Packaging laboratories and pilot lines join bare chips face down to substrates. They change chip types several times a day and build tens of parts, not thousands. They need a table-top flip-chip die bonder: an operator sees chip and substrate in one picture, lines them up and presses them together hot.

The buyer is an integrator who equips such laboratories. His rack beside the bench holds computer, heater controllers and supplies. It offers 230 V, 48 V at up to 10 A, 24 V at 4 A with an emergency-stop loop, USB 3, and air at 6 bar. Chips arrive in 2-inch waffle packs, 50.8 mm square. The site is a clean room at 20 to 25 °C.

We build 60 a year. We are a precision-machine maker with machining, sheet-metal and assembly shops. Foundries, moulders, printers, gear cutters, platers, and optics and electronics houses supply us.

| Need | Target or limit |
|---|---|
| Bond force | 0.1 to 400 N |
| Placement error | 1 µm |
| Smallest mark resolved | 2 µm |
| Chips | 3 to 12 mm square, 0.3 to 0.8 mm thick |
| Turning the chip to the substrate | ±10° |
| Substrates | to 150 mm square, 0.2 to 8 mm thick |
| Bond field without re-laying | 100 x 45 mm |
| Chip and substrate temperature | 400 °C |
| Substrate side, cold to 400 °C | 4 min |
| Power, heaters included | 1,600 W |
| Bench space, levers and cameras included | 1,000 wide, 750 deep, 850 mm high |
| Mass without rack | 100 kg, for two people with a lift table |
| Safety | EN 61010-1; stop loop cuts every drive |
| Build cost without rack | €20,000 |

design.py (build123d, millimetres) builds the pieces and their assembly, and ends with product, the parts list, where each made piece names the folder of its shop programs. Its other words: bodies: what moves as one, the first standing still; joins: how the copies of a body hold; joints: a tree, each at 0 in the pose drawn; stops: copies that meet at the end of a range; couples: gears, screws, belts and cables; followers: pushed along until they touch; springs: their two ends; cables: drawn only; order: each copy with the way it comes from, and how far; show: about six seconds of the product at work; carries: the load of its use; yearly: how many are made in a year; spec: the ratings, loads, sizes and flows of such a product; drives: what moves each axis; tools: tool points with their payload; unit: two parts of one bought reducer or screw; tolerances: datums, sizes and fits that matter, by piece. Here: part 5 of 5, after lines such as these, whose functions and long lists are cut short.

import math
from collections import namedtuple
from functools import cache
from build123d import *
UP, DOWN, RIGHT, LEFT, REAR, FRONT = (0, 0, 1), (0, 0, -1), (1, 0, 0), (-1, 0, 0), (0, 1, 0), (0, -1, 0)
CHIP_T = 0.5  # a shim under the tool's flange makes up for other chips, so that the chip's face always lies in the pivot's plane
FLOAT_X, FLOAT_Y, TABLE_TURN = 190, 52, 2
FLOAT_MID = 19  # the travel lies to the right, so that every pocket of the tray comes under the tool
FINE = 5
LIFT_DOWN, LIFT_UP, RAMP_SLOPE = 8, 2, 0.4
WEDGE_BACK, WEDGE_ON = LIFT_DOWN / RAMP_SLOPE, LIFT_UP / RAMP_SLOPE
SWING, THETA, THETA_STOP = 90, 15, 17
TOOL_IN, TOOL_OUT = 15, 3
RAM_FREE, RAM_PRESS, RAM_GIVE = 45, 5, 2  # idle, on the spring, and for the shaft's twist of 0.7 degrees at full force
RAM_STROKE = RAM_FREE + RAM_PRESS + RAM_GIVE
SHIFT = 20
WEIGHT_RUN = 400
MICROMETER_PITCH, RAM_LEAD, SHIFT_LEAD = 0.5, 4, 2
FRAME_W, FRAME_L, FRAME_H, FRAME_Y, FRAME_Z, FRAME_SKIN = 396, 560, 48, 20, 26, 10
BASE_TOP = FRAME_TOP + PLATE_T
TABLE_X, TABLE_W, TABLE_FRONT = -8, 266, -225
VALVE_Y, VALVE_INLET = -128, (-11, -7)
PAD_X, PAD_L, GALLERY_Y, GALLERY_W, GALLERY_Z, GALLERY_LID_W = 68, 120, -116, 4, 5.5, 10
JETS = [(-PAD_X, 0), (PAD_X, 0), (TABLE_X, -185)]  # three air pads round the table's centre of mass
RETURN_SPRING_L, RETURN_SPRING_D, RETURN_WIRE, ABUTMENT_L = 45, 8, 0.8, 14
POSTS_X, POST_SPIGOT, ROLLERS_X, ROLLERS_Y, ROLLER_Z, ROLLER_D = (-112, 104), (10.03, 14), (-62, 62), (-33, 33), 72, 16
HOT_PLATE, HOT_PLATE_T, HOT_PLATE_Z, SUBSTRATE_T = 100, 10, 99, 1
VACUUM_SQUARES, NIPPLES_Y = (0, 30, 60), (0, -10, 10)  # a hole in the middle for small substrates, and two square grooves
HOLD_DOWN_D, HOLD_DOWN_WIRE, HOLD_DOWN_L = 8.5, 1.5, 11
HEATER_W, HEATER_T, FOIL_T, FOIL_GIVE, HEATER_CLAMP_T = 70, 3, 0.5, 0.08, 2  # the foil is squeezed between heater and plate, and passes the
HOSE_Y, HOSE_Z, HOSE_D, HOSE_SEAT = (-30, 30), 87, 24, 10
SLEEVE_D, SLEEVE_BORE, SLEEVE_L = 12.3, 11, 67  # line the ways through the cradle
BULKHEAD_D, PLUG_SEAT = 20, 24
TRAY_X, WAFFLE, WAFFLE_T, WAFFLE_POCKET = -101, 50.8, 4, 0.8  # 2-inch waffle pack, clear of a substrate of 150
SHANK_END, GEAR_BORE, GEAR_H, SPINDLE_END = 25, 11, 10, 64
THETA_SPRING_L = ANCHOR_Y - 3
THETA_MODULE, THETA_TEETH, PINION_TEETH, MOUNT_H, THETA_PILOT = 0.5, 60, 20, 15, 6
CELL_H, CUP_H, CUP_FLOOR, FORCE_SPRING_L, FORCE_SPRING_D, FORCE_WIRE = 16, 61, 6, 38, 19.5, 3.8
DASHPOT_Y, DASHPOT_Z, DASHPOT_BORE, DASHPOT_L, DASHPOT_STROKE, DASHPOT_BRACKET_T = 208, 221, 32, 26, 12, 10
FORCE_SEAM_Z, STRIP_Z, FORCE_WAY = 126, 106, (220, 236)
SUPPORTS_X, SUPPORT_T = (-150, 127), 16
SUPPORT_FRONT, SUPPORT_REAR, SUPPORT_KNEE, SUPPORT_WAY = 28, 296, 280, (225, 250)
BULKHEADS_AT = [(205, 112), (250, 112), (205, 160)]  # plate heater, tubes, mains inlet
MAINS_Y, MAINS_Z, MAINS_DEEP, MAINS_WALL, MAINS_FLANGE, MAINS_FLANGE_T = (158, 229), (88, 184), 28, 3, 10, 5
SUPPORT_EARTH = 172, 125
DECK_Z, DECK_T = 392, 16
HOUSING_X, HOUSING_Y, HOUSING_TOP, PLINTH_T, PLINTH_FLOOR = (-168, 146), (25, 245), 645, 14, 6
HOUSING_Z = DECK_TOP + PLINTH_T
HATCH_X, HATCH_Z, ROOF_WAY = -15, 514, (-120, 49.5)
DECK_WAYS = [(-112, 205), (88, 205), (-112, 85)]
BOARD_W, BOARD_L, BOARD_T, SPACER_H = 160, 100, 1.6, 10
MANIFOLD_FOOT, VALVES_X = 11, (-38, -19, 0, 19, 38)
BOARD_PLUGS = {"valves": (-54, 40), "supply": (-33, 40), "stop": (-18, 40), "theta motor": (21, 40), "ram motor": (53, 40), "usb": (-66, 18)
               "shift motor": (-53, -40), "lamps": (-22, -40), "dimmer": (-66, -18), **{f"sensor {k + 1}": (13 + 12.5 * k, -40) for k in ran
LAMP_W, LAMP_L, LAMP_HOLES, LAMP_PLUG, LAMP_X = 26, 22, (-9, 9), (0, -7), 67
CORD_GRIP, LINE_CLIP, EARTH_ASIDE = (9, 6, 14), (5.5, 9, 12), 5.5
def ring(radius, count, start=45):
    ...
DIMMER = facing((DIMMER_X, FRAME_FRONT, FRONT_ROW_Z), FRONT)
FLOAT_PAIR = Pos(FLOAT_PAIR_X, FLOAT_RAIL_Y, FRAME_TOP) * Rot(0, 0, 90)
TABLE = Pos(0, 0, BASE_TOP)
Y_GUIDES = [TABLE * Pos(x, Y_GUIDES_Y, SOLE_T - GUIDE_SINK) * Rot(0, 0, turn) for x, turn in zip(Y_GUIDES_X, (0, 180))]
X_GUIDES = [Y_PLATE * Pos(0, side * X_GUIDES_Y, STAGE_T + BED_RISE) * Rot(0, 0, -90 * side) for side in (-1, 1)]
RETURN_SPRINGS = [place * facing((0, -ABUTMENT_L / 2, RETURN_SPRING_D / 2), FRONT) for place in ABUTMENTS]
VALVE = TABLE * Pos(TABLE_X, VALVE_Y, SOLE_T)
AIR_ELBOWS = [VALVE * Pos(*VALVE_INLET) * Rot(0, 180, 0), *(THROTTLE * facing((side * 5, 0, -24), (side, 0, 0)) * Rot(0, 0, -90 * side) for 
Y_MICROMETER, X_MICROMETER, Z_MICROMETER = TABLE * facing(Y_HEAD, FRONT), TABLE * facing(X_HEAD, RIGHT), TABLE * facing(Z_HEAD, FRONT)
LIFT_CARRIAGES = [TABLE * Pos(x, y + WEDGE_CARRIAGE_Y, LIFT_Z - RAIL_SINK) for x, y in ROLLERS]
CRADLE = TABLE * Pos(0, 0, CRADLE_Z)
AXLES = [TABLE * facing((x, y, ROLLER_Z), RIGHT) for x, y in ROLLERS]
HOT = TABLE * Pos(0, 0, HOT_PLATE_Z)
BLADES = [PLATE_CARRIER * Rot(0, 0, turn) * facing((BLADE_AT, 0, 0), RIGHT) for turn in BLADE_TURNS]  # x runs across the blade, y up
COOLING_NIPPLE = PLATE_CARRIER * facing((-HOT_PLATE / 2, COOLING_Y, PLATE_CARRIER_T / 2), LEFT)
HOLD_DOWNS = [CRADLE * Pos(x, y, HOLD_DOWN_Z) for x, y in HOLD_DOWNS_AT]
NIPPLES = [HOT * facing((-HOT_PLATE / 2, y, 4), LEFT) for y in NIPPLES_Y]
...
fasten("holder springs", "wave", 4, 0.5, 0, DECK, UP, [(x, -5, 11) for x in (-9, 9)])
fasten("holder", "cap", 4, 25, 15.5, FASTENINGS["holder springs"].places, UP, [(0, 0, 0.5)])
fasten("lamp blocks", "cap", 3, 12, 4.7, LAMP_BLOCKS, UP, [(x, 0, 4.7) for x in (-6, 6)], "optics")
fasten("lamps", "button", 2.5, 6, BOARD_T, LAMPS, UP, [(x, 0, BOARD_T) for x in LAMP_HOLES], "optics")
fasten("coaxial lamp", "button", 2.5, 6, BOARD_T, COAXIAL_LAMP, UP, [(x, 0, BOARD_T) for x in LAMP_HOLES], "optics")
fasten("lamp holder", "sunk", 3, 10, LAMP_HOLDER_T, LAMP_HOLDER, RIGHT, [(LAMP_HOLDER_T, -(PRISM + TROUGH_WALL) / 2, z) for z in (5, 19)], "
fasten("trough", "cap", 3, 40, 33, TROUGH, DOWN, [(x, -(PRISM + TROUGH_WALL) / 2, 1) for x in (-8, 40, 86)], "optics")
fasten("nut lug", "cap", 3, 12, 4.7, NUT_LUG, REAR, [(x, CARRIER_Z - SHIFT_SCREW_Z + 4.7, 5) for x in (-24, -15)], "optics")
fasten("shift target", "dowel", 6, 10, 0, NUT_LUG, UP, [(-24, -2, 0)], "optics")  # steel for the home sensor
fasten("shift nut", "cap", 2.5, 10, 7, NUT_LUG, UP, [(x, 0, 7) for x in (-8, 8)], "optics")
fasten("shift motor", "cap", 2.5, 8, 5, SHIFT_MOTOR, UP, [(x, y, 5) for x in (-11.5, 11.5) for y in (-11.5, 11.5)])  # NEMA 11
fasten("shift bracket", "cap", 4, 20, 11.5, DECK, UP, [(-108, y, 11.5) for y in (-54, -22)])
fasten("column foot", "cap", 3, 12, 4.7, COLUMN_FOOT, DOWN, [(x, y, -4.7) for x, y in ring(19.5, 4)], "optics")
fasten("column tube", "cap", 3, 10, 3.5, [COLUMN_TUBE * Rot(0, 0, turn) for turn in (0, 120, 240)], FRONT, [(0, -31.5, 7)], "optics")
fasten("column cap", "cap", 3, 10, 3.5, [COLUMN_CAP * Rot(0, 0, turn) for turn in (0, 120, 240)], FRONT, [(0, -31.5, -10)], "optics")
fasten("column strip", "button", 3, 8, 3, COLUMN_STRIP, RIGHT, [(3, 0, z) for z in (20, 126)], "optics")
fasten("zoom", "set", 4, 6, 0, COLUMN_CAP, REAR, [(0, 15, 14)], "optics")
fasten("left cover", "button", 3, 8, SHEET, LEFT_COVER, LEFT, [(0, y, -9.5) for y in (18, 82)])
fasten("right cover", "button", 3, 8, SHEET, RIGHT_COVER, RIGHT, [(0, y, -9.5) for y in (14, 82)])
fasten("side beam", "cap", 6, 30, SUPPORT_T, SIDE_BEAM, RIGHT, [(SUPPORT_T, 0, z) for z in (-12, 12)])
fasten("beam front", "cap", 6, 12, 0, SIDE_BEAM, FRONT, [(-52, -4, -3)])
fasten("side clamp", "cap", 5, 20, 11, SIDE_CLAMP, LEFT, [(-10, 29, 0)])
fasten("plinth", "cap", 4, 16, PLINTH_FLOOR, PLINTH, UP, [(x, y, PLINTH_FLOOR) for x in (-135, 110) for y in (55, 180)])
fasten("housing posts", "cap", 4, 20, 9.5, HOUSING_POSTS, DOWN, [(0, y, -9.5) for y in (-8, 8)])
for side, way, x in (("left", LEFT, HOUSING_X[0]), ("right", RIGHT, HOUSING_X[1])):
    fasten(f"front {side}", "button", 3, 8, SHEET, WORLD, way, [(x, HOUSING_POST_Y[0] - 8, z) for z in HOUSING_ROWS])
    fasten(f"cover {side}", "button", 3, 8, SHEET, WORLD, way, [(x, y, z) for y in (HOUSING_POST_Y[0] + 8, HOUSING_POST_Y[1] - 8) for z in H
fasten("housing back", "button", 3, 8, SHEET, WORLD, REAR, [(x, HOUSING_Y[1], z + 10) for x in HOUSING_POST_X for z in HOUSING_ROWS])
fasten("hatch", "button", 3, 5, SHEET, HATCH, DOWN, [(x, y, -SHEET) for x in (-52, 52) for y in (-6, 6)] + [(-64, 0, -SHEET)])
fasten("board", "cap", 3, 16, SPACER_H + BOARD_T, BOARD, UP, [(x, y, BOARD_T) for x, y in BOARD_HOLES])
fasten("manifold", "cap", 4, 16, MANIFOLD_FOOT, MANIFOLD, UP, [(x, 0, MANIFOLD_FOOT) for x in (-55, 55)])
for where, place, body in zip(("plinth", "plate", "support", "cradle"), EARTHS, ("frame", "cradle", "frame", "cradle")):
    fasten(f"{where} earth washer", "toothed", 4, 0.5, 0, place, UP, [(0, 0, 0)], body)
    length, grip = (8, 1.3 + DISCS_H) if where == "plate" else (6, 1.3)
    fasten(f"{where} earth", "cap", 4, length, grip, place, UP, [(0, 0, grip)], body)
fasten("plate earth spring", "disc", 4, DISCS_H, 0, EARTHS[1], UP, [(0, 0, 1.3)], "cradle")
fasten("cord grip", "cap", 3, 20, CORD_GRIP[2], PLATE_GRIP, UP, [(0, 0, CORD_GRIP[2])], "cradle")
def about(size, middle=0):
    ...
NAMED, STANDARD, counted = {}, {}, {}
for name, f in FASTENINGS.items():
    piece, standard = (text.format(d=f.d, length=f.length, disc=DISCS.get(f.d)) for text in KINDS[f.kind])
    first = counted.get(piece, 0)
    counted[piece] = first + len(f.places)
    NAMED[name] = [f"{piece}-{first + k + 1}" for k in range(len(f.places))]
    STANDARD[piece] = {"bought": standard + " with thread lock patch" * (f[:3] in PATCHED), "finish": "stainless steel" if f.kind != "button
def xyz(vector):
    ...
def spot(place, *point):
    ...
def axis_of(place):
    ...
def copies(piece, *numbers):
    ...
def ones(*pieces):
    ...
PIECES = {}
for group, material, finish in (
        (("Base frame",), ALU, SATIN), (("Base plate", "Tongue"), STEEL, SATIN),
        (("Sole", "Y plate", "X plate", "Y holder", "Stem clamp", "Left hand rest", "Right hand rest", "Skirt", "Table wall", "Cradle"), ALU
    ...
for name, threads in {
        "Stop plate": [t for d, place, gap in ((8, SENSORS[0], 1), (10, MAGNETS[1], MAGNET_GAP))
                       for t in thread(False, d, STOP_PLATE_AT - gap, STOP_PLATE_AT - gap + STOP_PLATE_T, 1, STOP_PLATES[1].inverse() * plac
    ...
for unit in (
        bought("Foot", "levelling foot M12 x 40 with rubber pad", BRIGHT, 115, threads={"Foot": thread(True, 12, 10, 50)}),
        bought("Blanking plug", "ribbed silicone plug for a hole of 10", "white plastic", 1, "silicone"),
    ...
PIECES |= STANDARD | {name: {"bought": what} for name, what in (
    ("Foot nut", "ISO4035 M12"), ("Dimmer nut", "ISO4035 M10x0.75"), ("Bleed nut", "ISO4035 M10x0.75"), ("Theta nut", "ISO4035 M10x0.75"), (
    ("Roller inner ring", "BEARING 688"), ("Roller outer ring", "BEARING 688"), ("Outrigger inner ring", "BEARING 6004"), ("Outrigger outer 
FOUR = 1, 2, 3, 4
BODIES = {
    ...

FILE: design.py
    "float carriage": ones("Tongue") + copies("Float carriage", 1, 2) + copies("Bumper", 1, 2),
    "shoe": ones("Shoe"),
    "sole": ones("Sole", "Gallery lid", "Air valve", "Air elbow", "Abutment", "Return spring", "Y holder", "Long micrometer") + copies("Fixed guide rail", 1, 2) + copies("Air jet", 1, 2, 3),
    "air knob": ones("Air valve knob"),
    "y thimble": ones("Long thimble"),
    "y stage": ones("Y plate", "Preload bar", "Stem clamp", "Micrometer") + copies("Moving guide rail", 1, 2) + copies("Fixed guide rail", 3, 4) + ["Abutment-2", "Return spring-2"],
    "x thimble": ["Thimble-1"],
    "x stage": ones("X plate", "Left hand rest", "Right hand rest", "Anvil block", "Skirt", "Rod guide", "Rod bush", "Stop washer", "Centre pedestal", "Centre bush") + copies("Moving guide rail", 3, 4)
    + copies("Lift rail", 1, 2) + copies("Guide post", 1, 2) + ["Stem clamp-2", "Micrometer-2", "Abutment-3", "Return spring-3"],
    "z thimble": ["Thimble-2"],
    "wedge": ones("Wedge slide", "Pusher", "Push rod", "Rod tip") + copies("Lift carriage", *FOUR) + copies("Ramp", *FOUR),
    "cradle": ones("Cradle", "Ball bushing", "Slot bush", "Heating plate", "Plate heater", "Heater gasket", "Heater clamp", "Thermocouple", "Cord grip", "Surround", "Tray holder", "Tray stop", "Waffle pack", "Substrate", "Chip")
    + [c for piece in ("Table wall", "Hose stub", "Cradle sleeve") for c in copies(piece, 1, 2)] + copies("Earth terminal", 2, 4) + ones("Plate carrier", "Centre pin", "Heat shield")
    + [c for piece in ("Strut", "Levelling screw", "Hold-down spring") for c in copies(piece, 1, 2, 3)]
    + [c for piece in ("Roller axle", "Roller inner ring", "Flexure blade", "Vacuum nipple") for c in copies(piece, *FOUR)],
    "front rollers": copies("Roller outer ring", 1, 2),
    "rear rollers": copies("Roller outer ring", 3, 4),
    "arm": ones("Pivot shaft", "Arm hub", "Shaft nut", "Arm", "Balance weight", "Lever hub", "Lever bar", "Crank", "Counterweight", "Force lever", "Outrigger inner ring", "Tool socket", "Tool plug")
    + copies("Pivot inner ring", 1, 2, 3, 4) + copies("Shaft collar", 1, 2) + copies("Line clip", 1, 2),
    "weight": ones("Sliding weight", "Thumb screw"),
    "tool slide": ones("Tool slide", "Theta mount", "Theta motor", "Outer spacer", "Theta spring") + copies("Theta outer ring", 1, 2) + ["Spring anchor-2"],
    "theta": ones("Theta spindle", "Inner spacer", "Theta gear", "Theta nut", "Spring anchor", "Vacuum elbow", "Chip heater", "Heater shank", "Tool shim", "Pick-up tool", "Tool catch") + copies("Theta inner ring", 1, 2),
    "theta pinion": ones("Theta motor shaft", "Theta pinion"),
    "ram": ones("Ram", "Ball nut", "Load cell", "Spring cup", "Force spring") + copies("Ram carriage", 1, 2),
    "ball screw": ones("Ball screw", "Thrust nut", "Coupling", "Ram motor shaft") + copies("Thrust inner ring", 1, 2),
    "plunger": ones("Plunger"),
    "dashpot piston": ones("Dashpot piston"),
    "optics": ones("Optics carrier", "Shift nut", "Nut lug", "Mirror trough", "Lamp holder", "Fold mirror", "Objective", "Lamp splitter", "Column foot", "Column tube", "Column strip", "Column cap", "Zoom lens", "Camera", "Angled plug")
    + copies("Shift carriage", 1, 2) + copies("Lamp block", 1, 2) + copies("Lamp board", *FOUR, 5),
    "shift screw": ones("Shift screw"),
    "zoom ring": ones("Zoom ring"),
    "focus ring": ones("Focus ring"),
}
for name, f in FASTENINGS.items():
    BODIES[f.body] += NAMED[name]

JOINS = [[a, b, how] for how, pairs in (
    ("press", [*((c, host) for name, host in (("float stops", "Base frame-1"), ("block dowels", "Base frame-1"), ("table pin", "Sole-1"), ("y pad", "Y plate-1"),
                                              ("x pad", "Anvil block-1"), ("stop pad", "Arm-1"), ("theta stops", "Tool slide-1"), ("theta pin", "Theta spindle-1"), ("force pin", "Force lever-1"), ("lever pin", "Lever hub-1"),
                                              ("bar stop", "Lever bar-1"), ("ram stops", "Force plate-1"), ("ram target", "Ram-1"), ("plunger pin", "Spring cup-1"),
                                              ("hub pin", "Arm hub-1"), ("thrust dowel", "Force plate-1"), ("shift target", "Nut lug-1"), ("support dowels", "Base frame-1"), ("deck dowels", "Deck-1"),
                                              ("ramp dowels", "Wedge slide-1"), ("force dowels", "Base frame-1"), ("tray pins", "Tray holder-1"),
                                              ("outrigger dowels", "Force plate-1"), ("mount dowels", "Tool slide-1")) for c in NAMED[name]),
               *((c, "Base frame-1") for c in copies("Blanking plug", 1, 2)), ("Rod bush-1", "Rod guide-1"), ("Rod tip-1", "Push rod-1"),
               *zip(copies("Cradle sleeve", 1, 2), copies("Hose stub", 1, 2)), *zip(copies("Buffer", 1, 2), NAMED["float stops"]),
               *((c, "X plate-1") for c in copies("Guide post", 1, 2)), *zip(copies("Roller inner ring", *FOUR), copies("Roller axle", *FOUR)),
               ("Outrigger outer ring-1", "Outrigger housing-1"), ("Centre pin-1", "Plate carrier-1"),
               *((c, "Theta spindle-1") for c in copies("Theta inner ring", 1, 2)),
               # These rings are push fits: nuts, collar, cap and washers clamp them, and the outrigger's inner ring is meant to slide
               *((c, "Pivot shaft-1") for c in copies("Pivot inner ring", 1, 2, 3, 4) + ["Outrigger inner ring-1"]),
               *((c, "Fixed block-1") for c in copies("Pivot outer ring", 1, 2)),
               *((c, "Thrust block-1") for c in copies("Thrust outer ring", 1, 2)), *((c, "Ball screw-1") for c in copies("Thrust inner ring", 1, 2)),
               ("Angled plug-1", "Camera-1"), ("Straight plug-1", "Camera-2")]),  # the plugs hold by their contact springs
    ("clamp", [("Long micrometer-1", "Y holder-1"), ("Micrometer-1", "Stem clamp-1"), ("Micrometer-2", "Stem clamp-2"), ("Side lens-1", "Side clamp-1")]),
    ("glue", [("Beam splitter-1", "Splitter holder-1"), ("Target laser-1", "Splitter holder-1"), *((c, "Mirror trough-1") for c in ones("Fold mirror", "Objective", "Lamp splitter")),
              ("Gallery lid-1", "Sole-1"), *((c, "Cradle-1") for c in ones("Ball bushing", "Slot bush") + copies("Hose stub", 1, 2) + copies("Strut", 1, 2, 3)),
              *((c, "Tongue-1") for c in copies("Bumper", 1, 2)),
              *((c, "Tool slide-1") for c in copies("Theta outer ring", 1, 2)), *((c, "Floating block-1") for c in copies("Pivot outer ring", 3, 4)), ("Centre bush-1", "Centre pedestal-1"),  # retaining compound
              *zip(copies("Holding magnet", 1, 2), copies("Stop plate", 1, 2)),  # thread locker
              *((c, "Sole-1") for c in copies("Air jet", 1, 2, 3)),  # thread sealant keeps the air from passing the jets by
              *((c, "Preload bar-1") for c in NAMED["y preload"]), *((c, "X plate-1") for c in NAMED["x preload"])]),  # thread locker keeps the guides' preload
    ("rests", [("Substrate-1", "Heating plate-1"), ("Chip-1", "Substrate-1"), ("Waffle pack-1", "Tray holder-1")]),
    ("snap", [("Grommet-1", "Housing cover-1")])) for a, b in pairs]


def joint(name, kind, on, moves, at, axis, span=None, **more):
    return {"name": name, "type": kind, "on": on, "moves": moves, "at": spot(at), "axis": list(axis), **({"range": list(span)} if span else {}), **more}

def micrometer(name, on, moves, at, back, on_by, pair):
    inward, degrees = [-v for v in axis_of(at)], 360 / MICROMETER_PITCH
    return joint(name, "screw", on, moves, at, inward, (-back * degrees, on_by * degrees), pitch=MICROMETER_PITCH, holds_by=pair)


JOINTS = [
    # The table floats freely on the base plate, and holds by 22 N of friction with the air off; its three freedoms stand as a chain
    joint("float x", "slide", "frame", "float carriage", FLOAT_PAIR, RIGHT, about(FLOAT_X, FLOAT_MID)),
    joint("float y", "slide", "float carriage", "shoe", TABLE, REAR, about(FLOAT_Y), lifts_off=True),
    joint("table turn", "hinge", "shoe", "sole", TABLE, UP, about(2 * TABLE_TURN), lifts_off=True),
    joint("air", "slide", "sole", "air knob", VALVE * Pos(0, -2, 14), RIGHT, about(8), holds_by=ones("Air valve", "Air valve knob")),
    micrometer("y micrometer", "sole", "y thimble", Y_MICROMETER, FINE, FINE, ones("Long micrometer", "Long thimble")),
    joint("fine y", "slide", "sole", "y stage", Y_GUIDES[0], REAR, (-FINE, FINE)),
    micrometer("x micrometer", "y stage", "x thimble", X_MICROMETER, FINE, FINE, ones("Micrometer", "Thimble")),
    joint("fine x", "slide", "y stage", "x stage", X_GUIDES[0], RIGHT, (-FINE, FINE)),
    micrometer("z micrometer", "x stage", "z thimble", Z_MICROMETER, WEDGE_BACK, WEDGE_ON, ["Micrometer-2", "Thimble-2"]),
    joint("wedge", "slide", "x stage", "wedge", LIFT_CARRIAGES[0], REAR, (-WEDGE_BACK, WEDGE_ON)),
    joint("height", "slide", "x stage", "cradle", CRADLE * Pos(POSTS_X[0], 0, 0), UP, (-LIFT_DOWN, LIFT_UP)),
    joint("front rollers", "hinge", "cradle", "front rollers", AXLES[0], RIGHT),
    joint("rear rollers", "hinge", "cradle", "rear rollers", AXLES[2], RIGHT),
    joint("arm", "hinge", "frame", "arm", PIVOT, RIGHT, (0, SWING), holds_by="hand"),
    joint("force weight", "slide", "arm", "weight", SLIDER, UP, (0, WEIGHT_RUN), holds_by=ones("Thumb screw", "Lever bar")),
    joint("tool setting", "slide", "arm", "tool slide", TOOL_SLIDE, UP, (-TOOL_IN, TOOL_OUT), holds_by=[NAMED["slide washers"][0], "Tool slide-1"]),
    joint("theta", "hinge", "tool slide", "theta", TOOL_SLIDE, REAR, (-THETA, THETA)),
    joint("theta motor", "hinge", "tool slide", "theta pinion", THETA_MOTOR, REAR),
    joint("force ram", "slide", "frame", "ram", RAM_CARRIAGES[0], UP, (0, RAM_STROKE)),
    joint("ram motor", "hinge", "frame", "ball screw", THRUST_BLOCK, UP),
    joint("plunger", "slide", "ram", "plunger", PLUNGER, UP, (-RAM_PRESS, 0), holds_by="load"),  # with the arm down it bears on the force lever
    joint("dashpot", "slide", "frame", "dashpot piston", DASHPOT, UP, (0, DASHPOT_STROKE)),
    joint("camera shift", "slide", "frame", "optics", SHIFT_RAIL, RIGHT, (-SHIFT, SHIFT)),
    joint("shift motor", "hinge", "frame", "shift screw", SHIFT_MOTOR, RIGHT),
    joint("zoom", "hinge", "optics", "zoom ring", ZOOM * Pos(0, 0, 60), UP, (-120, 120), holds_by=ones("Zoom lens", "Zoom ring")),
    joint("focus", "hinge", "optics", "focus ring", ZOOM * Pos(0, 0, 43), UP, (-120, 120), holds_by=ones("Zoom lens", "Focus ring")),
    joint("dimmer", "hinge", "frame", "dimmer", DIMMER, FRONT, (-150, 150), holds_by=ones("Dimmer", "Dimmer shaft")),
]


def put(names, way=UP, travel=60):
    return [{"put": [names] if isinstance(names, str) else names, "from": list(way), "travel": travel}]


def lead(name, *moves):
    """A piece that comes in by several straight moves, given from its place outward."""
    return [{"put": [name], "path": [list(move) for move in moves]}]


def drive(*names, side=0):
    """The screws or dowels of these fastenings, each along its own axis; with a side of -1 or 1, only those left or right of the middle."""
    steps = []
    for name in names:
        f, ways = FASTENINGS[name], {}
        for copy, place in zip(NAMED[name], f.places):
            if side * place.position.X >= 0:
                ways.setdefault(tuple(axis_of(place)), []).append(copy)
        steps += [step for way, some in ways.items() for step in put(some, way, f.length + 60)]
    return steps


def group(name, steps, way=UP, travel=60):
    return [{"group": name, "steps": steps}, *put("@" + name, way, travel)]


def first(*names):
    return [{"put": list(names)}]


def bearing(kind, k, way, travel=60):
    return put([f"{kind} inner ring-{k}", f"{kind} outer ring-{k}"], way, travel)


def past_carriages(name, count, *aside):
    """The count screws of each rail, a few at a time, with the carriages pushed aside from them."""
    parts = [[c for k, c in enumerate(NAMED[name]) if k % count * len(aside) // count == part] for part in range(len(aside))]
    return [{**put(some, axis_of(FASTENINGS[name].places[0]))[0], "aside": moves} for some, moves in zip(parts, aside)]


def guide(k):
    return put([f"Fixed guide rail-{k}", f"Moving guide rail-{k}"])


SIDE_OUT = axis_of(SIDE)
BASE_STEPS = [
    *first("Base frame-1"), *put(copies("Foot nut", *FOUR), DOWN), *put(copies("Foot", *FOUR), DOWN), *put(copies("Blanking plug", 1, 2), FRONT), *put("Air throttle-1", RIGHT),
    *lead("Air elbow-2", (0, -8, 0), (0, 0, -60)), *lead("Air elbow-3", (0, 8, 0), (0, 0, -60)),
    *group("dimmer", first("Dimmer panel-1") + put(ones("Dimmer", "Dimmer shaft"), REAR) + put("Dimmer nut-1", FRONT), FRONT), *drive("dimmer panel"),
    *put("Dimmer knob-1", FRONT), *drive("dimmer knob"), *put("Base plate-1"), *drive("base plate", "float stops", "force dowels"), *put(copies("Buffer", 1, 2)),
    *put(["Float rail-1", *copies("Float carriage", 1, 2)]), *drive("float rail"), *group("tongue", first("Tongue-1") + put(copies("Bumper", 1, 2))), *drive("tongue"), *put("Shoe-1")]
HOT_STEPS = [
    *first("Heating plate-1"), *put("Heater gasket-1", DOWN), *put("Plate heater-1", DOWN), *put("Heater clamp-1", DOWN), *drive("heater springs", "heater", "plate earth washer"),
    *put("Earth terminal-2", DOWN), *drive("plate earth spring", "plate earth"), *put([*copies("Vacuum nipple", 1, 2, 3), "Thermocouple-1"], LEFT)]
PLATE_CARRIER_STEPS = [
    *first("Plate carrier-1"), *put("Centre pin-1", DOWN), *put(copies("Levelling screw", 1, 2, 3)), *put("Vacuum nipple-4", LEFT), *put("Heat shield-1"), *drive("shield"),
    *(step for k, place in zip(FOUR, BLADES) for step in put(f"Flexure blade-{k}", axis_of(place))), *drive("blade feet"), *group("heating plate", HOT_STEPS), *drive("plate springs", "hot plate")]
CRADLE_STEPS = [
    *first("Cradle-1"), *put(ones("Ball bushing", "Slot bush"), DOWN), *put(copies("Hose stub", 1, 2), LEFT), *put(copies("Cradle sleeve", 1, 2), LEFT, 100), *put(NAMED["axle shims"], DOWN),
    *(step for k in FOUR for step in group(f"roller {k}", first(f"Roller axle-{k}") + bearing("Roller", k, RIGHT), DOWN)), *drive("axles"),
    *put("Cord grip-1"), *drive("cord grip", "cradle earth washer"), *put("Earth terminal-4"), *drive("cradle earth"), *put(copies("Strut", 1, 2, 3)),
    *group("plate carrier", PLATE_CARRIER_STEPS, UP, 80), *put(copies("Hold-down spring", 1, 2, 3), DOWN), *drive("hold-down washers", "hold-downs"),
    *put("Surround-1"), *drive("surround"), *group("tray holder", first("Tray holder-1") + drive("tray pins") + put("Tray stop-1") + drive("tray stop")), *drive("tray holder"),
    *put("Table wall-1", FRONT), *put("Table wall-2", REAR), *drive("walls")]
X_STEPS = [
    *first("X plate-1"), *put("Skirt-1"), *drive("skirt"), *group("rod guide", first("Rod guide-1") + put("Rod bush-1", FRONT)), *drive("rod guide"), *put(copies("Guide post", 1, 2), UP, 90),
    *group("pedestal", first("Centre pedestal-1") + put("Centre bush-1")), *drive("pedestal")]
TABLE_STEPS = [
    *first("Sole-1"), *put(copies("Air jet", 1, 2, 3)), *put("Gallery lid-1"), *drive("table pin"),
    *group("air valve", first("Air valve-1", "Air valve knob-1") + put("Air elbow-1", DOWN)), *drive("valve"), *guide(1), *guide(2), *drive("y guides"), *put("Abutment-1"), *drive("y abutment"),
    *group("y plate", first("Y plate-1") + drive("y pad", "ledge") + group("preload bar", first("Preload bar-1") + drive("y preload"), DOWN) + drive("preload bar")),
    *drive("y plate", "y plate front"), *put("Return spring-1"),
    *put("Y holder-1"), *put(ones("Long micrometer", "Long thimble"), FRONT), *drive("y holder"),
    *guide(3), *guide(4), *drive("x guides"), *put("Abutment-2"), *drive("x abutment"), *group("x plate", X_STEPS), *drive("x preload", "x plate"), *put("Return spring-2"),
    *put(ones("Left hand rest", "Right hand rest")), *drive("hand rests"), *group("anvil", first("Anvil block-1") + drive("x pad")), *drive("anvil"),
    *put("Stem clamp-1"), *put(ones("Micrometer", "Thimble"), RIGHT), *drive("x clamp"),
    *(step for k in (1, 2) for step in put([f"Lift rail-{k}", *copies("Lift carriage", k, k + 2)])),
    *past_carriages("lift rails", 6, *({c: [0, y, 0] for c in copies("Lift carriage", k, k + 1)} for k, y in ((1, 20), (1, -5), (3, -35)))),
    *put("Abutment-3"), *drive("z abutment"), *put("Return spring-3"),
    *group("wedge", first("Wedge slide-1") + put("Pusher-1") + drive("pusher", "ramp dowels"), UP, 90), *put(copies("Ramp", *FOUR)), *drive("ramps"),
    *group("push rod", first("Push rod-1") + put("Rod tip-1", FRONT), FRONT, 300), *drive("rod"),
    *put("Stem clamp-2"), *put(["Micrometer-2", "Thimble-2"], FRONT, 90), *drive("z clamp"), *group("cradle", CRADLE_STEPS), *put("Stop washer-1"), *drive("lift stop")]
ARM_STEPS = [
    *first("Arm-1"), *drive("stop pad"), *put("Line clip-1", LEFT), *put("Line clip-2", RIGHT), *drive("line clips"), *put(ones("Tool socket", "Tool plug"), RIGHT), *drive("tool socket"),
    *put("Balance weight-1", DOWN), *drive("balance")]
SPINDLE_STEPS = [
    *first("Theta spindle-1"), *drive("theta pin"), *bearing("Theta", 1, REAR), *put(ones("Inner spacer", "Outer spacer"), REAR), *bearing("Theta", 2, REAR)]
TOOL_STEPS = [
    *first("Tool slide-1"), *drive("theta stops", "mount dowels"), *group("theta spindle", SPINDLE_STEPS, FRONT), *put("Theta gear-1", REAR), *put("Theta nut-1", REAR), *drive("theta gear"),
    *put("Vacuum elbow-1", REAR), *put(ones("Chip heater", "Heater shank"), FRONT), *drive("chip heater"), *put("Tool shim-1", FRONT), *put("Pick-up tool-1", FRONT), *put("Tool catch-1", axis_of(TOOL_CATCH)),
    *group("theta drive", first("Theta mount-1") + put(ones("Theta motor", "Theta motor shaft"), REAR) + drive("theta motor") + put("Theta pinion-1", FRONT) + drive("pinion"), REAR), *drive("theta mount"),
    *put(copies("Spring anchor", 1, 2), REAR), *put("Theta spring-1", RIGHT)]
PIVOT_STEPS = [
    *first("Arm hub-1"), *put("Pivot shaft-1", RIGHT, 500), *drive("hub pin"),
    *group("fixed block", first("Fixed block-1") + bearing("Pivot", 1, LEFT) + bearing("Pivot", 2, LEFT), LEFT, 80),
    *put("Floating block-1", RIGHT, 320), *bearing("Pivot", 3, RIGHT, 320), *bearing("Pivot", 4, RIGHT, 320),
    *group("arm", ARM_STEPS, REAR, 100), *drive("arm"), *put("Shaft nut-1", LEFT), *put("Shaft collar-1", RIGHT, 300), *put(NAMED["collars"][0]),
    *group("tool slide", TOOL_STEPS, FRONT, 130), *drive("slide washers", "slide")]
FORCE_STEPS = [
    *first("Force plate-1"), *drive("ram stops", "thrust dowel"), *put(["Ram rail-1", *copies("Ram carriage", 1, 2)], RIGHT),
    *past_carriages("ram rail", 6, *({c: [0, 0, RAM_FREE] for c in copies("Ram carriage", *some)} for some in ((1, 2), (2,), ()))),
    *put(copies("Sensor", 2, 3), LEFT), *put(copies("Lock nut", 3, 4), LEFT), *group("ram", first("Ram-1") + drive("ram target"), RIGHT, 80), *drive("ram"),
    *group("spring cup", first("Load cell-1") + put("Spring cup-1") + drive("cup") + put("Force spring-1", UP, 80) + put("Plunger-1") + drive("plunger pin"), RIGHT, 80), *drive("load cell"),
    *put("Thrust block-1", RIGHT, 80), *drive("thrust block"), *put(ones("Ball nut", "Ball screw"), DOWN, 170), *drive("ball nut"),
    *bearing("Thrust", 1, UP, 110), *bearing("Thrust", 2, UP, 110), *drive("thrust washers", "thrust bearings"), *put("Thrust nut-1", UP, 110), *put("Coupling-1", UP, 110),
    *group("dashpot", first("Dashpot bracket-1") + put(ones("Dashpot", "Dashpot piston"), DOWN) + put("Air elbow-4"), RIGHT, 80), *drive("dashpot bracket")]
LEVER_STEPS = [
    *first("Lever hub-1"), *drive("hub front"), *group("crank", first("Crank-1") + put("Counterweight-1", RIGHT) + drive("counterweight"), LEFT), *drive("crank")]
LEFT_SUPPORT_STEPS = [
    *first("Head support-1"), *put(ones("Plate socket", "Plate plug"), LEFT), *put(ones("Tube coupling", "Tube plug"), LEFT), *put("Mains inlet-1", LEFT), *put(copies("Bulkhead nut", 1, 2, 3), RIGHT),
    *put("Side beam-1", LEFT), *drive("side beam", "beam front", "support earth washer"), *put("Earth terminal-3", RIGHT), *drive("support earth"), *put("Mains cover-1", RIGHT), *drive("mains cover")]
OPTICS_STEPS = [
    *first("Optics carrier-1"),
    *(step for k in (1, 2) for step in group(f"lamp {k}", first(f"Lamp block-{k}") + put(f"Lamp board-{2 * k - 1}", DOWN) + put(f"Lamp board-{2 * k}", REAR)
                                             + put(NAMED["lamps"][4 * k - 4:4 * k - 2], DOWN) + put(NAMED["lamps"][4 * k - 2:4 * k], REAR), DOWN)),
    *drive("lamp blocks"), *group("nut lug", first("Nut lug-1") + drive("shift target"), DOWN), *drive("nut lug")]
SHIFT_STEPS = first("Shift bracket-1") + put(ones("Shift motor", "Shift screw"), LEFT, 100) + drive("shift motor") + put("Sensor-4", LEFT) + put("Lock nut-5", LEFT) + put("Shift nut-1", RIGHT)
TROUGH_STEPS = [
    *first("Mirror trough-1"), *put(ones("Fold mirror", "Objective", "Lamp splitter")),
    *group("coaxial lamp", first("Lamp holder-1") + put("Lamp board-5", LEFT) + drive("coaxial lamp"), RIGHT), *drive("lamp holder")]
HEAD_STEPS = [
    *first("Deck-1"), *drive("deck dowels"), *put(["Shift rail-1", *copies("Shift carriage", 1, 2)], DOWN),
    *past_carriages("shift rail", 6, {"Shift carriage-1": [-39, 0, 0], "Shift carriage-2": [-35, 0, 0]}, {"Shift carriage-1": [35, 0, 0], "Shift carriage-2": [39, 0, 0]}),
    *put(copies("Adjuster", 1, 2, 3)), *group("splitter", first("Splitter holder-1") + put("Beam splitter-1", DOWN) + put("Target laser-1"), DOWN), *drive("holder springs", "holder"),
    *group("optics", OPTICS_STEPS, DOWN, 90), *drive("carrier"),
    *group("shift drive", SHIFT_STEPS, LEFT, 130), *drive("shift bracket", "shift nut"),
    *put("Column foot-1"), *drive("column foot"), *group("mirrors", TROUGH_STEPS, DOWN, 100), *drive("trough")]
HOUSING_STEPS = [
    *first("Plinth-1"), *put(copies("Housing post", *FOUR)), *drive("housing posts"), *put(copies("Board spacer", *FOUR, 5, 6)), *put("Control board-1"), *drive("board"),
    *put("Valve manifold-1"), *drive("manifold", "plinth earth washer"), *put("Earth terminal-1"), *drive("plinth earth")]
ORDER = [
    *BASE_STEPS, *group("table", TABLE_STEPS, UP, 120), *group("pivot", PIVOT_STEPS), *drive("blocks", "block dowels"),
    *put(copies("Stop plate", 1, 2), REAR), *drive("stop plates"), *put(["Stop screw-1", "Sensor-1", *copies("Holding magnet", 1, 2)], REAR), *put(copies("Lock nut", 1, 2), REAR),
    *group("stop bridge", first("Stop bridge-1") + put(["Stop screw-2", "Landing sensor-1"]) + put(copies("Lock nut", 6, 7)), REAR, 80), *drive("stop bridge"),
    *put("Head support-2", RIGHT, 260), *drive("supports", "support dowels", "support front", side=1), *group("force unit", FORCE_STEPS, RIGHT, 200), *drive("force plate"),
    *group("outrigger", first("Outrigger housing-1") + bearing("Outrigger", 1, LEFT), RIGHT, 170), *drive("outrigger", "outrigger dowels"),
    *put("Bearing cap-1", LEFT), *drive("cap"), *group("left support", LEFT_SUPPORT_STEPS, LEFT, 100), *drive("supports", "support dowels", "support front", side=-1),
    *put("Force lever-1", RIGHT, 140), *drive("force pin", "force lever"),
    *group("ram motor", first("Motor shelf-1") + put(ones("Ram motor", "Ram motor shaft")) + drive("ram motor"), UP, 100), *put(NAMED["motor shelf"], LEFT, 30), *drive("coupling"),
    *put("Shaft collar-2", RIGHT), *put(NAMED["collars"][1]), *group("hand lever", LEVER_STEPS, RIGHT), *drive("lever pin", "lever hub"), *put("Lever bar-1", REAR), *drive("bar"),
    *group("sliding weight", first("Sliding weight-1") + drive("weight front"), UP, 450), *put("Thumb screw-1", RIGHT), *drive("bar stop"),
    *group("head", HEAD_STEPS, UP, 150), *drive("deck"),
    *group("column", first("Column tube-1") + put("Column strip-1", RIGHT) + drive("column strip")), *drive("column tube"),
    *put(ones("Zoom lens", "Zoom ring", "Focus ring"), UP, 170), *put("Column cap-1", UP, 170), *drive("column cap", "zoom"), *put("Camera-1"), *put("Angled plug-1"),
    *group("side camera", first("Side clamp-1") + put("Side lens-1", [-v for v in SIDE_OUT], 130) + drive("side clamp") + put("Camera-2", SIDE_OUT) + put("Straight plug-1", SIDE_OUT), FRONT, 120),
    *put("Clamp lever-1", REAR), *group("rear housing", HOUSING_STEPS, UP, 380), *drive("plinth"),
    *group("housing front", first("Housing front-1") + put("Hatch plate-1", REAR) + drive("hatch"), UP, 380), *drive("front left", "front right"),
    *group("housing back", first("Housing back-1") + put(ones("Heater socket", "Thermocouple socket", "Supply socket", "Air inlet") + copies("USB socket", 1, 2, 3), REAR)
           + put(copies("Socket nut", *range(1, len(SOCKETS) + 1)), FRONT), REAR), *drive("housing back"),
    *group("housing cover", first("Housing cover-1") + put("Grommet-1"), UP, 240), *drive("cover left", "cover right"),
    *put("Back wall-1", REAR), *drive("back wall"), *put(ones("Left head cover", "Right head cover"), FRONT, 110), *drive("left cover", "right cover"),
    {"group": "tub", "steps": first("Force tub-1") + put("Bleed valve-1", RIGHT) + put("Bleed nut-1", LEFT) + put("Air elbow-5", LEFT)},
    *lead("@tub", (0, 0, -10), (170, 0, 0)), *drive("tub"), *lead("Hood strip-1", (0, 45, 0), (0, 0, 200)), *drive("hood strip"),
    *lead("Force hood-1", (0, 0, 100), (12, 0, 0), (0, 0, 480)), *drive("hood"), *put(ones("Substrate", "Waffle pack"), UP, 20), *put("Chip-1", UP, 20)]


def cable(d, finish, *stations):
    """Stations are points, on the body last named before them; the cable runs smoothly through them."""
    body, held = "frame", []
    for station in stations:
        if isinstance(station, str):
            body = station
        else:
            held.append((body, Vector(*station)))
    legs = [(b - a).normalized() for (_, a), (_, b) in zip(held, held[1:])]
    ways = [legs[0], *((a + b).normalized() for a, b in zip(legs, legs[1:])), legs[-1]]
    return {"d": d, "finish": finish, "through": [[body, xyz(point), xyz(way)] for (body, point), way in zip(held, ways)]}


def twin(d, apart, finish, *stations):
    """The two leads of one part, side by side."""
    return [cable(d, finish, *(s if isinstance(s, str) else (s[0], s[1] + side * apart / 2, s[2]) for s in stations)) for side in (-1, 1)]

def through_deck(way, lane):
    """Up through a cable way of deck and plinth, in one of its nine lanes."""
    x, y = (a + b for a, b in zip(DECK_WAYS[way], [*ring(7.5, 8, 0), (0, 0)][lane]))
    return (x, y, DECK_Z - 12), (x, y, HOUSING_Z + 8)


def to_board(way, lane, plug):
    low, high = through_deck(way, lane)
    x, y, z = spot(BOARD, *BOARD_PLUGS[plug], BOARD_T)
    return low, high, ((high[0] + x) / 2, (high[1] + y) / 2, z + 50 + 4 * lane), (x, y, z + 22), (x, y, z)


def through_support(side, lane):
    """Inward through the cable way of the left or the right support."""
    y, z = (a + b for a, b in zip(SUPPORT_WAY, ring(7, 5, 0)[lane]))
    return [(SUPPORTS_X[side] + (1 if side else -1) * x, y, z) for x in (SUPPORT_T / 2 + 8, -SUPPORT_T / 2 - 8)]


def from_socket(k):
    return spot(SOCKETS[k], 0, 0, -18), spot(SOCKETS[k], 0, 0, -34)


def in_stub(k):
    return [spot(STUBS[k], 0, 0, z) for z in (HOSE_SEAT, 32, 42)]


def in_plug(k):
    return [spot(BULKHEADS[k], 0, 0, z) for z in (56, 46, PLUG_SEAT)]


def from_bulkhead(k, x=0, y=0):
    return [spot(BULKHEADS[k], x, y, z) for z in (-28, -38)]


def under_cover(k, x, toward):
    """From the back of a mains connector into the plane of the wires, toward y or z."""
    return [spot(BULKHEADS[k], x, 0, -28), *((MAINS_X - back, BULKHEADS_AT[k][0] + x + toward[0] * on, BULKHEADS_AT[k][1] + toward[1] * on) for back, on in ((2.6, 2.6), (0, 9)))]


def in_sleeve(k, x=0, y=0):
    return [spot(STUBS[k], x, y, z) for z in (HOSE_SEAT - SLEEVE_L - 2, HOSE_SEAT - SLEEVE_L + 8, HOSE_SEAT)]


def under_carrier(y):
    """Across the chip's line of sight, above it."""
    return [spot(CARRIER, x, y, -2.5) for x in (46, 38, -38, -46)]


def onto_earth(k, aside=0):
    return spot(EARTHS[k], aside, 28, 8), spot(EARTHS[k], 0, 16, 2.5)


def in_holder(place, axis, aside=0):
    return [spot(place, 10 + aside, y, axis) for y in (-6, 6)]


def onto(x, y, z):
    return (x, y, z + 25), (x, y, z)


LEAD, HOT_LEAD, TUBE, HOT_TUBE, HOSE = "black rubber", "#d8d4c8 glass fibre braid", "#3f8fd0 plastic", "stainless steel", "#9da1a3 plastic"
EARTH_WIRE, HOT_EARTH = "green and yellow plastic", "green and yellow glass fibre braid"
VALVES = [spot(MANIFOLD, x, y, 48) for y in (6, -8) for x in VALVES_X]
BOARD_TOP = {plug: spot(BOARD, *at, BOARD_T) for plug, at in BOARD_PLUGS.items()}
TUBE_LANES, SLEEVE_LANE, AIR_WAY_Z = ring(3.2, 4), 4.4, BASE_TOP + 6
MAINS_X = SUPPORTS_X[0] + SUPPORT_T / 2 + MAINS_DEEP - MAINS_WALL - 4
# Rails. The control box (a cabinet of its own) gives 24 V 4 A at the supply socket; its red switch lies in the stop loop of the same socket.
#   24 V, 4 A fuse F1: five sensors, five valves (0.2 A together) and five lamp boards (0.1 A), which Q1 to Q8 switch.
#   24 V drives, 2 A, only through the stop loop J2: drivers A1 (ram, 1 A), A2 (theta, 0.25 A), A3 (camera shift, 0.7 A). Open, it cuts all three and leaves the vacuum on.
#   5 V 0.5 A from U1: processor U2, USB bridge U3, load-cell amplifier U4, three encoders, dimmer and target laser. No drive has a brake.
#   Gate U5 enables the ram's driver only while the landing sensor (input 2) is made, with the tool 0.5 over the bond plane; the processor wants to see that sensor open while the arm is up.
#   The arm's lower stop is set 0.7 under that plane, so that the ram can move the tool by 1.2 at most, wherever the table stands.
#   Each motor's cable carries its two coils and its encoder to its plug; each sensor, the load cell and the dimmer has its own plug and input. Theta homes against a stop pin.
#   Plate heater 230 V 5.2 A: from its box, which holds fuse and relay, to the mains inlet, under the mains cover to the plate socket, and into the rear hose. No mains enters the head or the rear housing.
#   Earth runs from the inlet to its stud on the left support, and from there to the plinth's stud and, through the hose and the cord grip with slack, to a cold stud in the cradle,
#   which is all that the mains reaches on the table. A lead of its own runs on to the heating plate's sprung screw.
#   Chip heater 48 V 6.3 A: from its box through the heater socket to the plug on the arm; each of its two braids holds a supply lead and a thermocouple wire.
#   The thermocouples of chip heater, plate heater and plate have a socket of their own, and so has each camera and the processor. Those of plate heater and plate run with the tubes, through the front hose and the tube coupling.
# Air at 6 bar reaches the manifold, and from it the throttle, the table's valve and its three jets. Its five valves switch the tool's vacuum, the plate's vacuum hole and two squares,
# and the cooling air, which passes the plate carrier and blows up under the heater. Limp metal hoses reach plate and carrier. The lines inside the two hoses are drawn only up to the stubs
CABLES = [
    cable(5, LEAD, *from_socket(2), (-28, 170, 495), *onto(*BOARD_TOP["supply"])),
    cable(3, LEAD, *from_socket(2), (-14, 170, 495), *onto(*BOARD_TOP["stop"])),
    cable(4, LEAD, *from_socket(0), (-95, 165, 505), *onto(*BOARD_TOP["usb"])),
    cable(6, TUBE, *from_socket(3), (17, 202, 505), VALVES[3]),
    cable(4, LEAD, *onto(*VALVES[5])[::-1], (-40, 165, 500), *onto(*BOARD_TOP["valves"])),
    cable(5, LEAD, "optics", spot(CAMERAS[0], -24, 0, 62), (8, -27, 746), "frame", (-60, -12, 741), (-104, 2, 735), (-128, 22, 705), (*ROOF_WAY, HOUSING_TOP + 14), (*ROOF_WAY, HOUSING_TOP - 20),
          (-100, 130, 580), *from_socket(5)[::-1]),
    cable(4, LEAD, spot(CAMERAS[1], 0, 6.5, 55), (-412, 30, 295), (-380, 55, 296), (-338, 55, 314), (-312, 55, 290), (-305, 66, 244), (-275, 108, 204), (-205, 132, 168), (-190, 190, 220),
          *through_support(0, 0), *through_deck(0, 2), (-126, 185, 500), (-118, 188, 552), *from_socket(4)[::-1]),
    cable(HOSE_D, HOSE, "cradle", *in_stub(1), (-204, 30, 176), "frame", (-290, 5, 118), (-355, -18, 88), (-408, 5, 68), (-395, 68, 55), (-325, 105, 50), (-262, 184, 94), *in_plug(0)),
    cable(HOSE_D, HOSE, "cradle", *in_stub(0), (-204, -30, 175), "frame", (-268, -62, 98), (-322, -88, 46), (-368, -62, 22), (-368, 20, 14), (-325, 140, 14), (-266, 226, 80), *in_plug(1)),
    cable(6, HOT_LEAD, "cradle", (-35, 27, 188), (-44, 27, 187), (-60, 28, 182), *in_holder(PLATE_GRIP, CORD_GRIP[0])[::-1], *in_sleeve(1, 1.5)),
    cable(2.5, HOT_EARTH, "cradle", spot(EARTHS[3], -1, 16, 2.5), (-62, 8, 175), (-56, 15, 178), (-64, 23, 179), *in_holder(PLATE_GRIP, CORD_GRIP[0], EARTH_ASIDE)[::-1], *in_sleeve(1, -3.3)),
    cable(2.5, HOT_EARTH, "cradle", spot(EARTHS[1], 0, 16, 2.5), (-45, -7, 187), (-54, -7, 184), (-61, 1, 177), spot(EARTHS[3], 1, 16, 2.5)),
    *(cable(2.5, colour, *under_cover(2, x, (0, -1)), *under_cover(0, x, (0, 1))[::-1]) for x, colour in ((5, "brown plastic"), (0, "blue plastic"))),
    cable(2.5, EARTH_WIRE, *under_cover(2, -5, (-1, 0)), (-124, 180, 160), *onto_earth(2, 2)),
    cable(2.5, EARTH_WIRE, *under_cover(0, -5, (0, 1)), (-121, 192, 150), (-123, 184, 165), (-128, 174, 165), *onto_earth(2)),
    cable(2.5, EARTH_WIRE, *onto_earth(2, -2)[::-1], *(spot(MAINS_COVER, SUPPORT_EARTH[0], z, 1.5) for z in (172, 178, 196, 202)), (-130, 180, 240), *through_deck(0, 5), *onto_earth(0, -3)),
    *(cable(4, HOT_TUBE, "cradle", spot(NIPPLES[k], 0, 0, 11), spot(NIPPLES[k], 0, 0, 15), via, *in_sleeve(0, *TUBE_LANES[lane]))
      for k, lane, via in ((1, 1, (-79, -23, 190)), (0, 0, (-79, -14, 188)), (2, 3, (-76, -5, 183)))),
    cable(4, HOT_TUBE, "cradle", spot(COOLING_NIPPLE, 0, 0, 11), spot(COOLING_NIPPLE, 0, 0, 15), (-77, -23, 176), *in_sleeve(0, *TUBE_LANES[2])),
    cable(2, HOT_LEAD, "cradle", spot(THERMOCOUPLE, 0, 0, 10), spot(THERMOCOUPLE, 0, 0, 14), (-78, -29, 184), *in_sleeve(0)),
    cable(2, HOT_LEAD, "cradle", (-HEATER_W / 2, -27, 189), (-43, -27, 188.5), (-60, -29, 185), (-78, -34, 180), *in_sleeve(0, -SLEEVE_LANE)),
    *(cable(4, TUBE, *from_bulkhead(1, x, y), (-104 + 2 * y, 240 + 2 * x, 150 - 2 * y), (-104 + 2 * y, 230 + 2 * x, 290), *through_deck(0, lane), (-70, 205 + 2 * x, 512 + 2 * y), *onto(*VALVES[valve]))
      for (x, y), lane, valve in zip(TUBE_LANES, (1, 0, 8, 4), (0, 1, 2, 7))),
    cable(2, LEAD, *from_bulkhead(1), (-104, 240, 150), (-106, 222, 300), *through_deck(0, 6), (-100, 180, 490), (-50, 190, 555), *from_socket(6)[::-1]),
    cable(2, LEAD, *from_bulkhead(1, -SLEEVE_LANE), (-104, 231, 150), (-106, 216, 300), *((x, y + 3, z) for x, y, z in through_deck(0, 6)), (-100, 183, 490), (-52, 192, 553), *from_socket(6)[::-1]),
    cable(4, LEAD, "sole", spot(AIR_ELBOWS[0], 8, 0, 4),
          *((x, y, AIR_WAY_Z) for x, y in ((-95, -135), (-105, -135), (-119, -129), (-125, -115), (-125, -105), (-125, -8), (-125, 2), (-131, 16), (-145, 22), (-155, 22), (-178, 22))),
          "frame", (-228, 5, 97), (-252, -40, 60), (-282, -75, 20),
          (-312, -86, 4), (-338, -55, 3), (-325, -5, 3), (-255, 8, 18), (-212, 7, 34), (-195, 7, 34), (110, 7, 34), (125, 7, 34), *(spot(AIR_ELBOWS[1], x, 0, 4) for x in (18, 8))),
    cable(4, TUBE, *(spot(AIR_ELBOWS[2], x, 0, 4) for x in (8, 18)), (125, 13, 34), (110, 13, 34), (-92, 13, 34), (-102, 13, 34), (-118, 30, 34), (-118, 40, 34), (-118, 175, 34), (-118, 190, 34),
          (-118, 215, 58), (-117, 216, 73), (-108, 219, 86), (-96, 224, 110), (-92, 222, 200), *through_deck(0, 3), (-60, 190, 515), *onto(*VALVES[6])),
    cable(3, LEAD, spot(DIMMER, 0, 0, -12), (-155, -236, 42), (-128, -222, 35), (-124, -200, 34), (-124, 190, 34), (-124, 211, 56), (-123, 211, 72), (-113, 205, 82), (-104, 180, 100),
          (-110, 148, 130), (-132, 128, 190), (-120, 110, 340), *to_board(2, 2, "dimmer")),
    cable(5, LEAD, (235, 268, 262), (227, 264, 260), (224, 248, 246), (224, 230, 238), (FORCE_FACE, *FORCE_WAY), (FRAME_W / 2 - 4, *FORCE_WAY), *through_support(1, 1), *to_board(1, 2, "ram motor")),
    cable(3, LEAD, "ram", spot(LOAD_CELL, 0, -10, 8), spot(LOAD_CELL, 0, -40, 8), "frame", (232, 170, 85), (218, 172, 118), (190, 175, 125), (160, 205, 200), *through_support(1, 3), *to_board(1, 7, "load cell")),
    *(cable(3, LEAD, spot(SENSORS[k], 0, 0, 46), spot(SENSORS[k], 0, 0, 56), (158, y, 225), *through_support(1, lane), *to_board(1, way, f"sensor {k + 1}")) for k, y, lane, way in ((2, 238, 0, 0), (3, 228, 4, 6))),
    cable(3, LEAD, spot(SENSORS[1], 0, 0, 46), spot(SENSORS[1], 0, 0, 56), (34, 238, 312), (72, 226, 348), *to_board(1, 1, "sensor 2")),
    cable(4, TUBE, *(spot(BLEED_ELBOWS[0], x, 0, 4) for x in (8, 20)), (290, 212, 238), (292, 245, 150), *(spot(BLEED_ELBOWS[1], x, 0, 4) for x in (22, 8))),
    cable(3, LEAD, spot(SENSORS[0], 0, 0, 46), spot(SENSORS[0], 0, 0, 56), (62, 245, 300), *to_board(1, 3, "sensor 1")),
    cable(3, LEAD, spot(SENSORS[4], 0, 0, 46), (-147, -54, 356), (-155, -50, 338), (-140, -10, 334), (-124, 30, 350), *to_board(2, 4, "sensor 5")),
    cable(4, LEAD, spot(SHIFT_MOTOR, 14, 0, -30), spot(SHIFT_MOTOR, 24, 0, -30), (-122, 30, 362), *to_board(2, 5, "shift motor")),
    *(cable(2, LEAD, "optics", spot(lamp, *LAMP_PLUG, BOARD_T), *way, (-78, 36 + 3 * k, 358), "frame", (-98, 58 + 3 * k, 348), *to_board(2, lane, "lamps")) for k, (lamp, lane, way) in enumerate((
        (LAMPS[0], 6, [(-67, 8, 326), (-70, 24, 332)]), (LAMPS[1], 7, [(-67, 20, 359)]), (LAMPS[2], 0, [(67, 8, 326), (64, 26, 340), *under_carrier(42)]),
        (LAMPS[3], 1, [(67, 22, 359), *under_carrier(45)]), (COAXIAL_LAMP, 8, [(101, -30, 341.5), (98.5, -22, 342), (99, -10, 344), (88, 30, 360), *under_carrier(48)])))),
    *twin(1, 4, LEAD, spot(HOLDER, 0, 0, 16.5), spot(HOLDER, 0, 0, 20.5), (-5, 3, 390), (-30, 4, 390), (-40, 4, 390), (-95, 10, 386), (-122, 48, 362), (-118, 86, 362), *to_board(2, 3, "lamps")),
    cable(4, TUBE, "theta", *(spot(TOOL, x, 0, SPINDLE_END + 7) for x in (10, 24)), "arm", (46, 208, 325), *in_holder(LINE_CLIPS[1], LINE_CLIP[0], 2.2)[::-1], (50, 180, 232), (50, 180, 200), "frame", (46, 190, 165), (50, 250, 172), (62, 262, 290),
          *through_deck(1, 4), (60, 203, 500), *onto(*VALVES[4])),
    *twin(2, 2, HOT_LEAD, "theta", *(spot(TOOL, x, 0, 7.5) for x in (12, 24)), "arm", (38, 170, 356), (36, 190, 350), *(spot(TOOL_SOCKET, 0, y, 3.5) for y in (40, 32))),
    *(cable(d, LEAD, "arm", spot(TOOL_SOCKET, aside, -5, 3.5), (42, 190 + aside, 282), *in_holder(LINE_CLIPS[1], LINE_CLIP[0], aside - 2)[::-1], (50, 176 + aside, 232), (50, 176 + aside, 200), "frame", (48, 184 + 2 * aside, 158), (46 + aside, 255, 164), (70, 255, 300),
            *through_deck(1, lane), (40, 170, 530 + 4 * socket), (-10, 180, 530 + 4 * socket), *from_socket(socket)[::-1]) for d, aside, lane, socket in ((4, 0, 5, 1), (1.5, -2, 8, 6))),
    cable(3, LEAD, "tool slide", spot(THETA_MOTOR, 0, 0, -42), spot(THETA_MOTOR, 0, 0, -44), (-4, 265, 331), (-14, 268, 329), (-30, 256, 324), "arm", (-46, 205, 305), *in_holder(LINE_CLIPS[0], LINE_CLIP[0]), (-50, 178, 232), (-50, 178, 200), "frame", (-46, 190, 165), (-52, 256, 172), (-85, 252, 310),
          *to_board(0, 7, "theta motor")),
]


TURN = 360 / MICROMETER_PITCH
product = {
    "name": "Flip-chip die bonder",
    "yearly": 60,
    "pieces": PIECES,
    "bodies": BODIES,
    "joins": JOINS,
    "joints": JOINTS,
    "stops": [{"joint": "arm", "at": 0, "between": [NAMED["stop pad"][0], "Stop screw-1"]}, {"joint": "arm", "at": SWING, "between": ones("Pick-up tool", "Chip")}],
    "followers": [{"joint": "fine y", "between": [NAMED["y pad"][0], "Long thimble-1"], "toward": -1}, {"joint": "fine x", "between": [NAMED["x pad"][0], "Thimble-1"], "toward": 1},
                  {"joint": "wedge", "between": ["Rod tip-1", "Thimble-2"], "toward": -1}, {"joint": "height", "between": ["Roller outer ring-1", "Ramp-1"], "toward": -1},
                  {"joint": "dashpot", "between": ones("Dashpot piston", "Force lever"), "toward": -1}],
    "couples": [{"follows": "theta motor", "drive": "theta", "ratio": -THETA_TEETH / PINION_TEETH, "between": ones("Theta pinion", "Theta gear")},
                {"follows": "ram motor", "drive": "force ram", "ratio": -360 / RAM_LEAD, "between": ones("Ball screw", "Ball nut"), "unit": True},
                {"follows": "shift motor", "drive": "camera shift", "ratio": -360 / SHIFT_LEAD, "between": ones("Shift screw", "Shift nut"), "unit": True}],
    "springs": [*({"copy": f"Return spring-{k + 1}", "from": [fixed, spot(place)], "to": [moving, spot(place, 0, 0, RETURN_SPRING_L)]}
                  for k, (place, fixed, moving) in enumerate(zip(RETURN_SPRINGS, ("sole", "y stage", "x stage"), ("y stage", "x stage", "wedge")))),
                *({"copy": f"Hold-down spring-{k + 1}", "from": ["cradle", spot(place)], "to": ["cradle", spot(place, 0, 0, HOLD_DOWN_L)]} for k, place in enumerate(HOLD_DOWNS)),
                {"copy": "Theta spring-1", "from": ["theta", spot(THETA_SPRING)], "to": ["tool slide", spot(THETA_SPRING, 0, 0, THETA_SPRING_L)]},
                {"copy": "Force spring-1", "from": ["ram", spot(CUP, 0, 0, CUP_FLOOR)], "to": ["plunger", spot(PLUNGER)]}],
    # Ram: it presses at 1 mm/s, where the motor gives 0.18 N m; x 5.18 x 0.9 x 0.9 on a lead of 4 that is 1,200 N. 13 mm/s is its idle speed.
    # 750 N at 80 mm is 400 N at the tool, and the sliding weight alone gives 0.1 to 8 N.
    # Theta: 0.1 N m x 3. Shift: 0.06 N m x 0.35 on a lead of 2. Arm and table are worked by hand.
    "drives": [{"joint": "force ram", "by": ones("Ram motor", "Ram motor shaft"), "rated": 800, "peak": 1200, "speed": 13},
               {"joint": "theta", "by": ones("Theta motor", "Theta motor shaft"), "rated": 0.2, "peak": 0.3, "speed": 20},
               {"joint": "camera shift", "by": ones("Shift motor", "Shift screw"), "rated": 40, "peak": 60, "speed": 10}],
    "tools": [{"on": "Pick-up tool-1", "at": spot(TOOL, 0, 0, CHIP_T), "payload_kg": 0.005}],
    "carries": [{"on": ["Heating plate-1"], "newtons": 500}],
    # These are lined up on their screws, their dowel holes reamed through both pieces, and the pairs then kept together.
    "tolerances": {"together": [*(["Base frame", piece] for piece in ("Fixed block", "Floating block", "Head support", "Force plate")),
                                ["Force plate", "Outrigger housing"], ["Wedge slide", "Ramp"], ["Tool slide", "Theta mount"]]},
    "cables": CABLES,
    "order": ORDER,
    "show": [{"move": {"air": 4, "float x": -TRAY_X, "float y": 17}, "seconds": 0.9},
             {"move": {"arm": SWING}, "seconds": 0.9},
             {"move": {"arm": 0}, "seconds": 0.7},
             {"move": {"float x": 1.5, "float y": 1.5, "table turn": 1, "z micrometer": -3 * TURN / RAMP_SLOPE, "camera shift": SHIFT, "zoom": 90, "focus": 40}, "seconds": 0.9},
             {"move": {"x micrometer": 3 * TURN, "y micrometer": -3 * TURN, "z micrometer": 0, "theta": THETA, "camera shift": 0, "air": 0, "force weight": 200}, "seconds": 0.8},
             {"move": {"arm": SWING}, "seconds": 1},
             {"move": {"force ram": RAM_FREE}, "seconds": 0.6},
             {"move": {"force ram": RAM_FREE + RAM_PRESS, "plunger": -RAM_PRESS}, "seconds": 0.3},
             {"move": {"force ram": RAM_FREE, "plunger": 0}, "seconds": 0.2},
             {"move": {"force ram": 0}, "seconds": 0.4},
             {"move": {"arm": 0}, "seconds": 0.7}],
    "spec": {"grams": 85000, "volts": 230, "watts": 1600, "hot": {"Plate heater-1": 400, "Heater gasket-1": 400, "Chip heater-1": 400},
             "flows": [{"of": "air", "bar": 0.8, "in": spot(TOOL, 0, 0, 1), "out": spot(TOOL, 0, 0, SPINDLE_END - 1), "bore": 1},
                       *({"of": "air", "bar": 0.8, "in": spot(HOT, -square / 2 - 0.2, y + 0.2, HOT_PLATE_T - 2), "out": spot(nipple, 0, 0, 10), "bore": 1.5} for square, y, nipple in zip(VACUUM_SQUARES, NIPPLES_Y, NIPPLES)),
                       *({"of": "air", "bar": 0.2, "in": spot(TABLE, TABLE_X, VALVE_Y, GALLERY_Z + 1.5), "out": spot(TABLE, x, y, GALLERY_Z + 1.5), "bore": 2} for x, y in JETS)]},  # from the valve to each jet
}
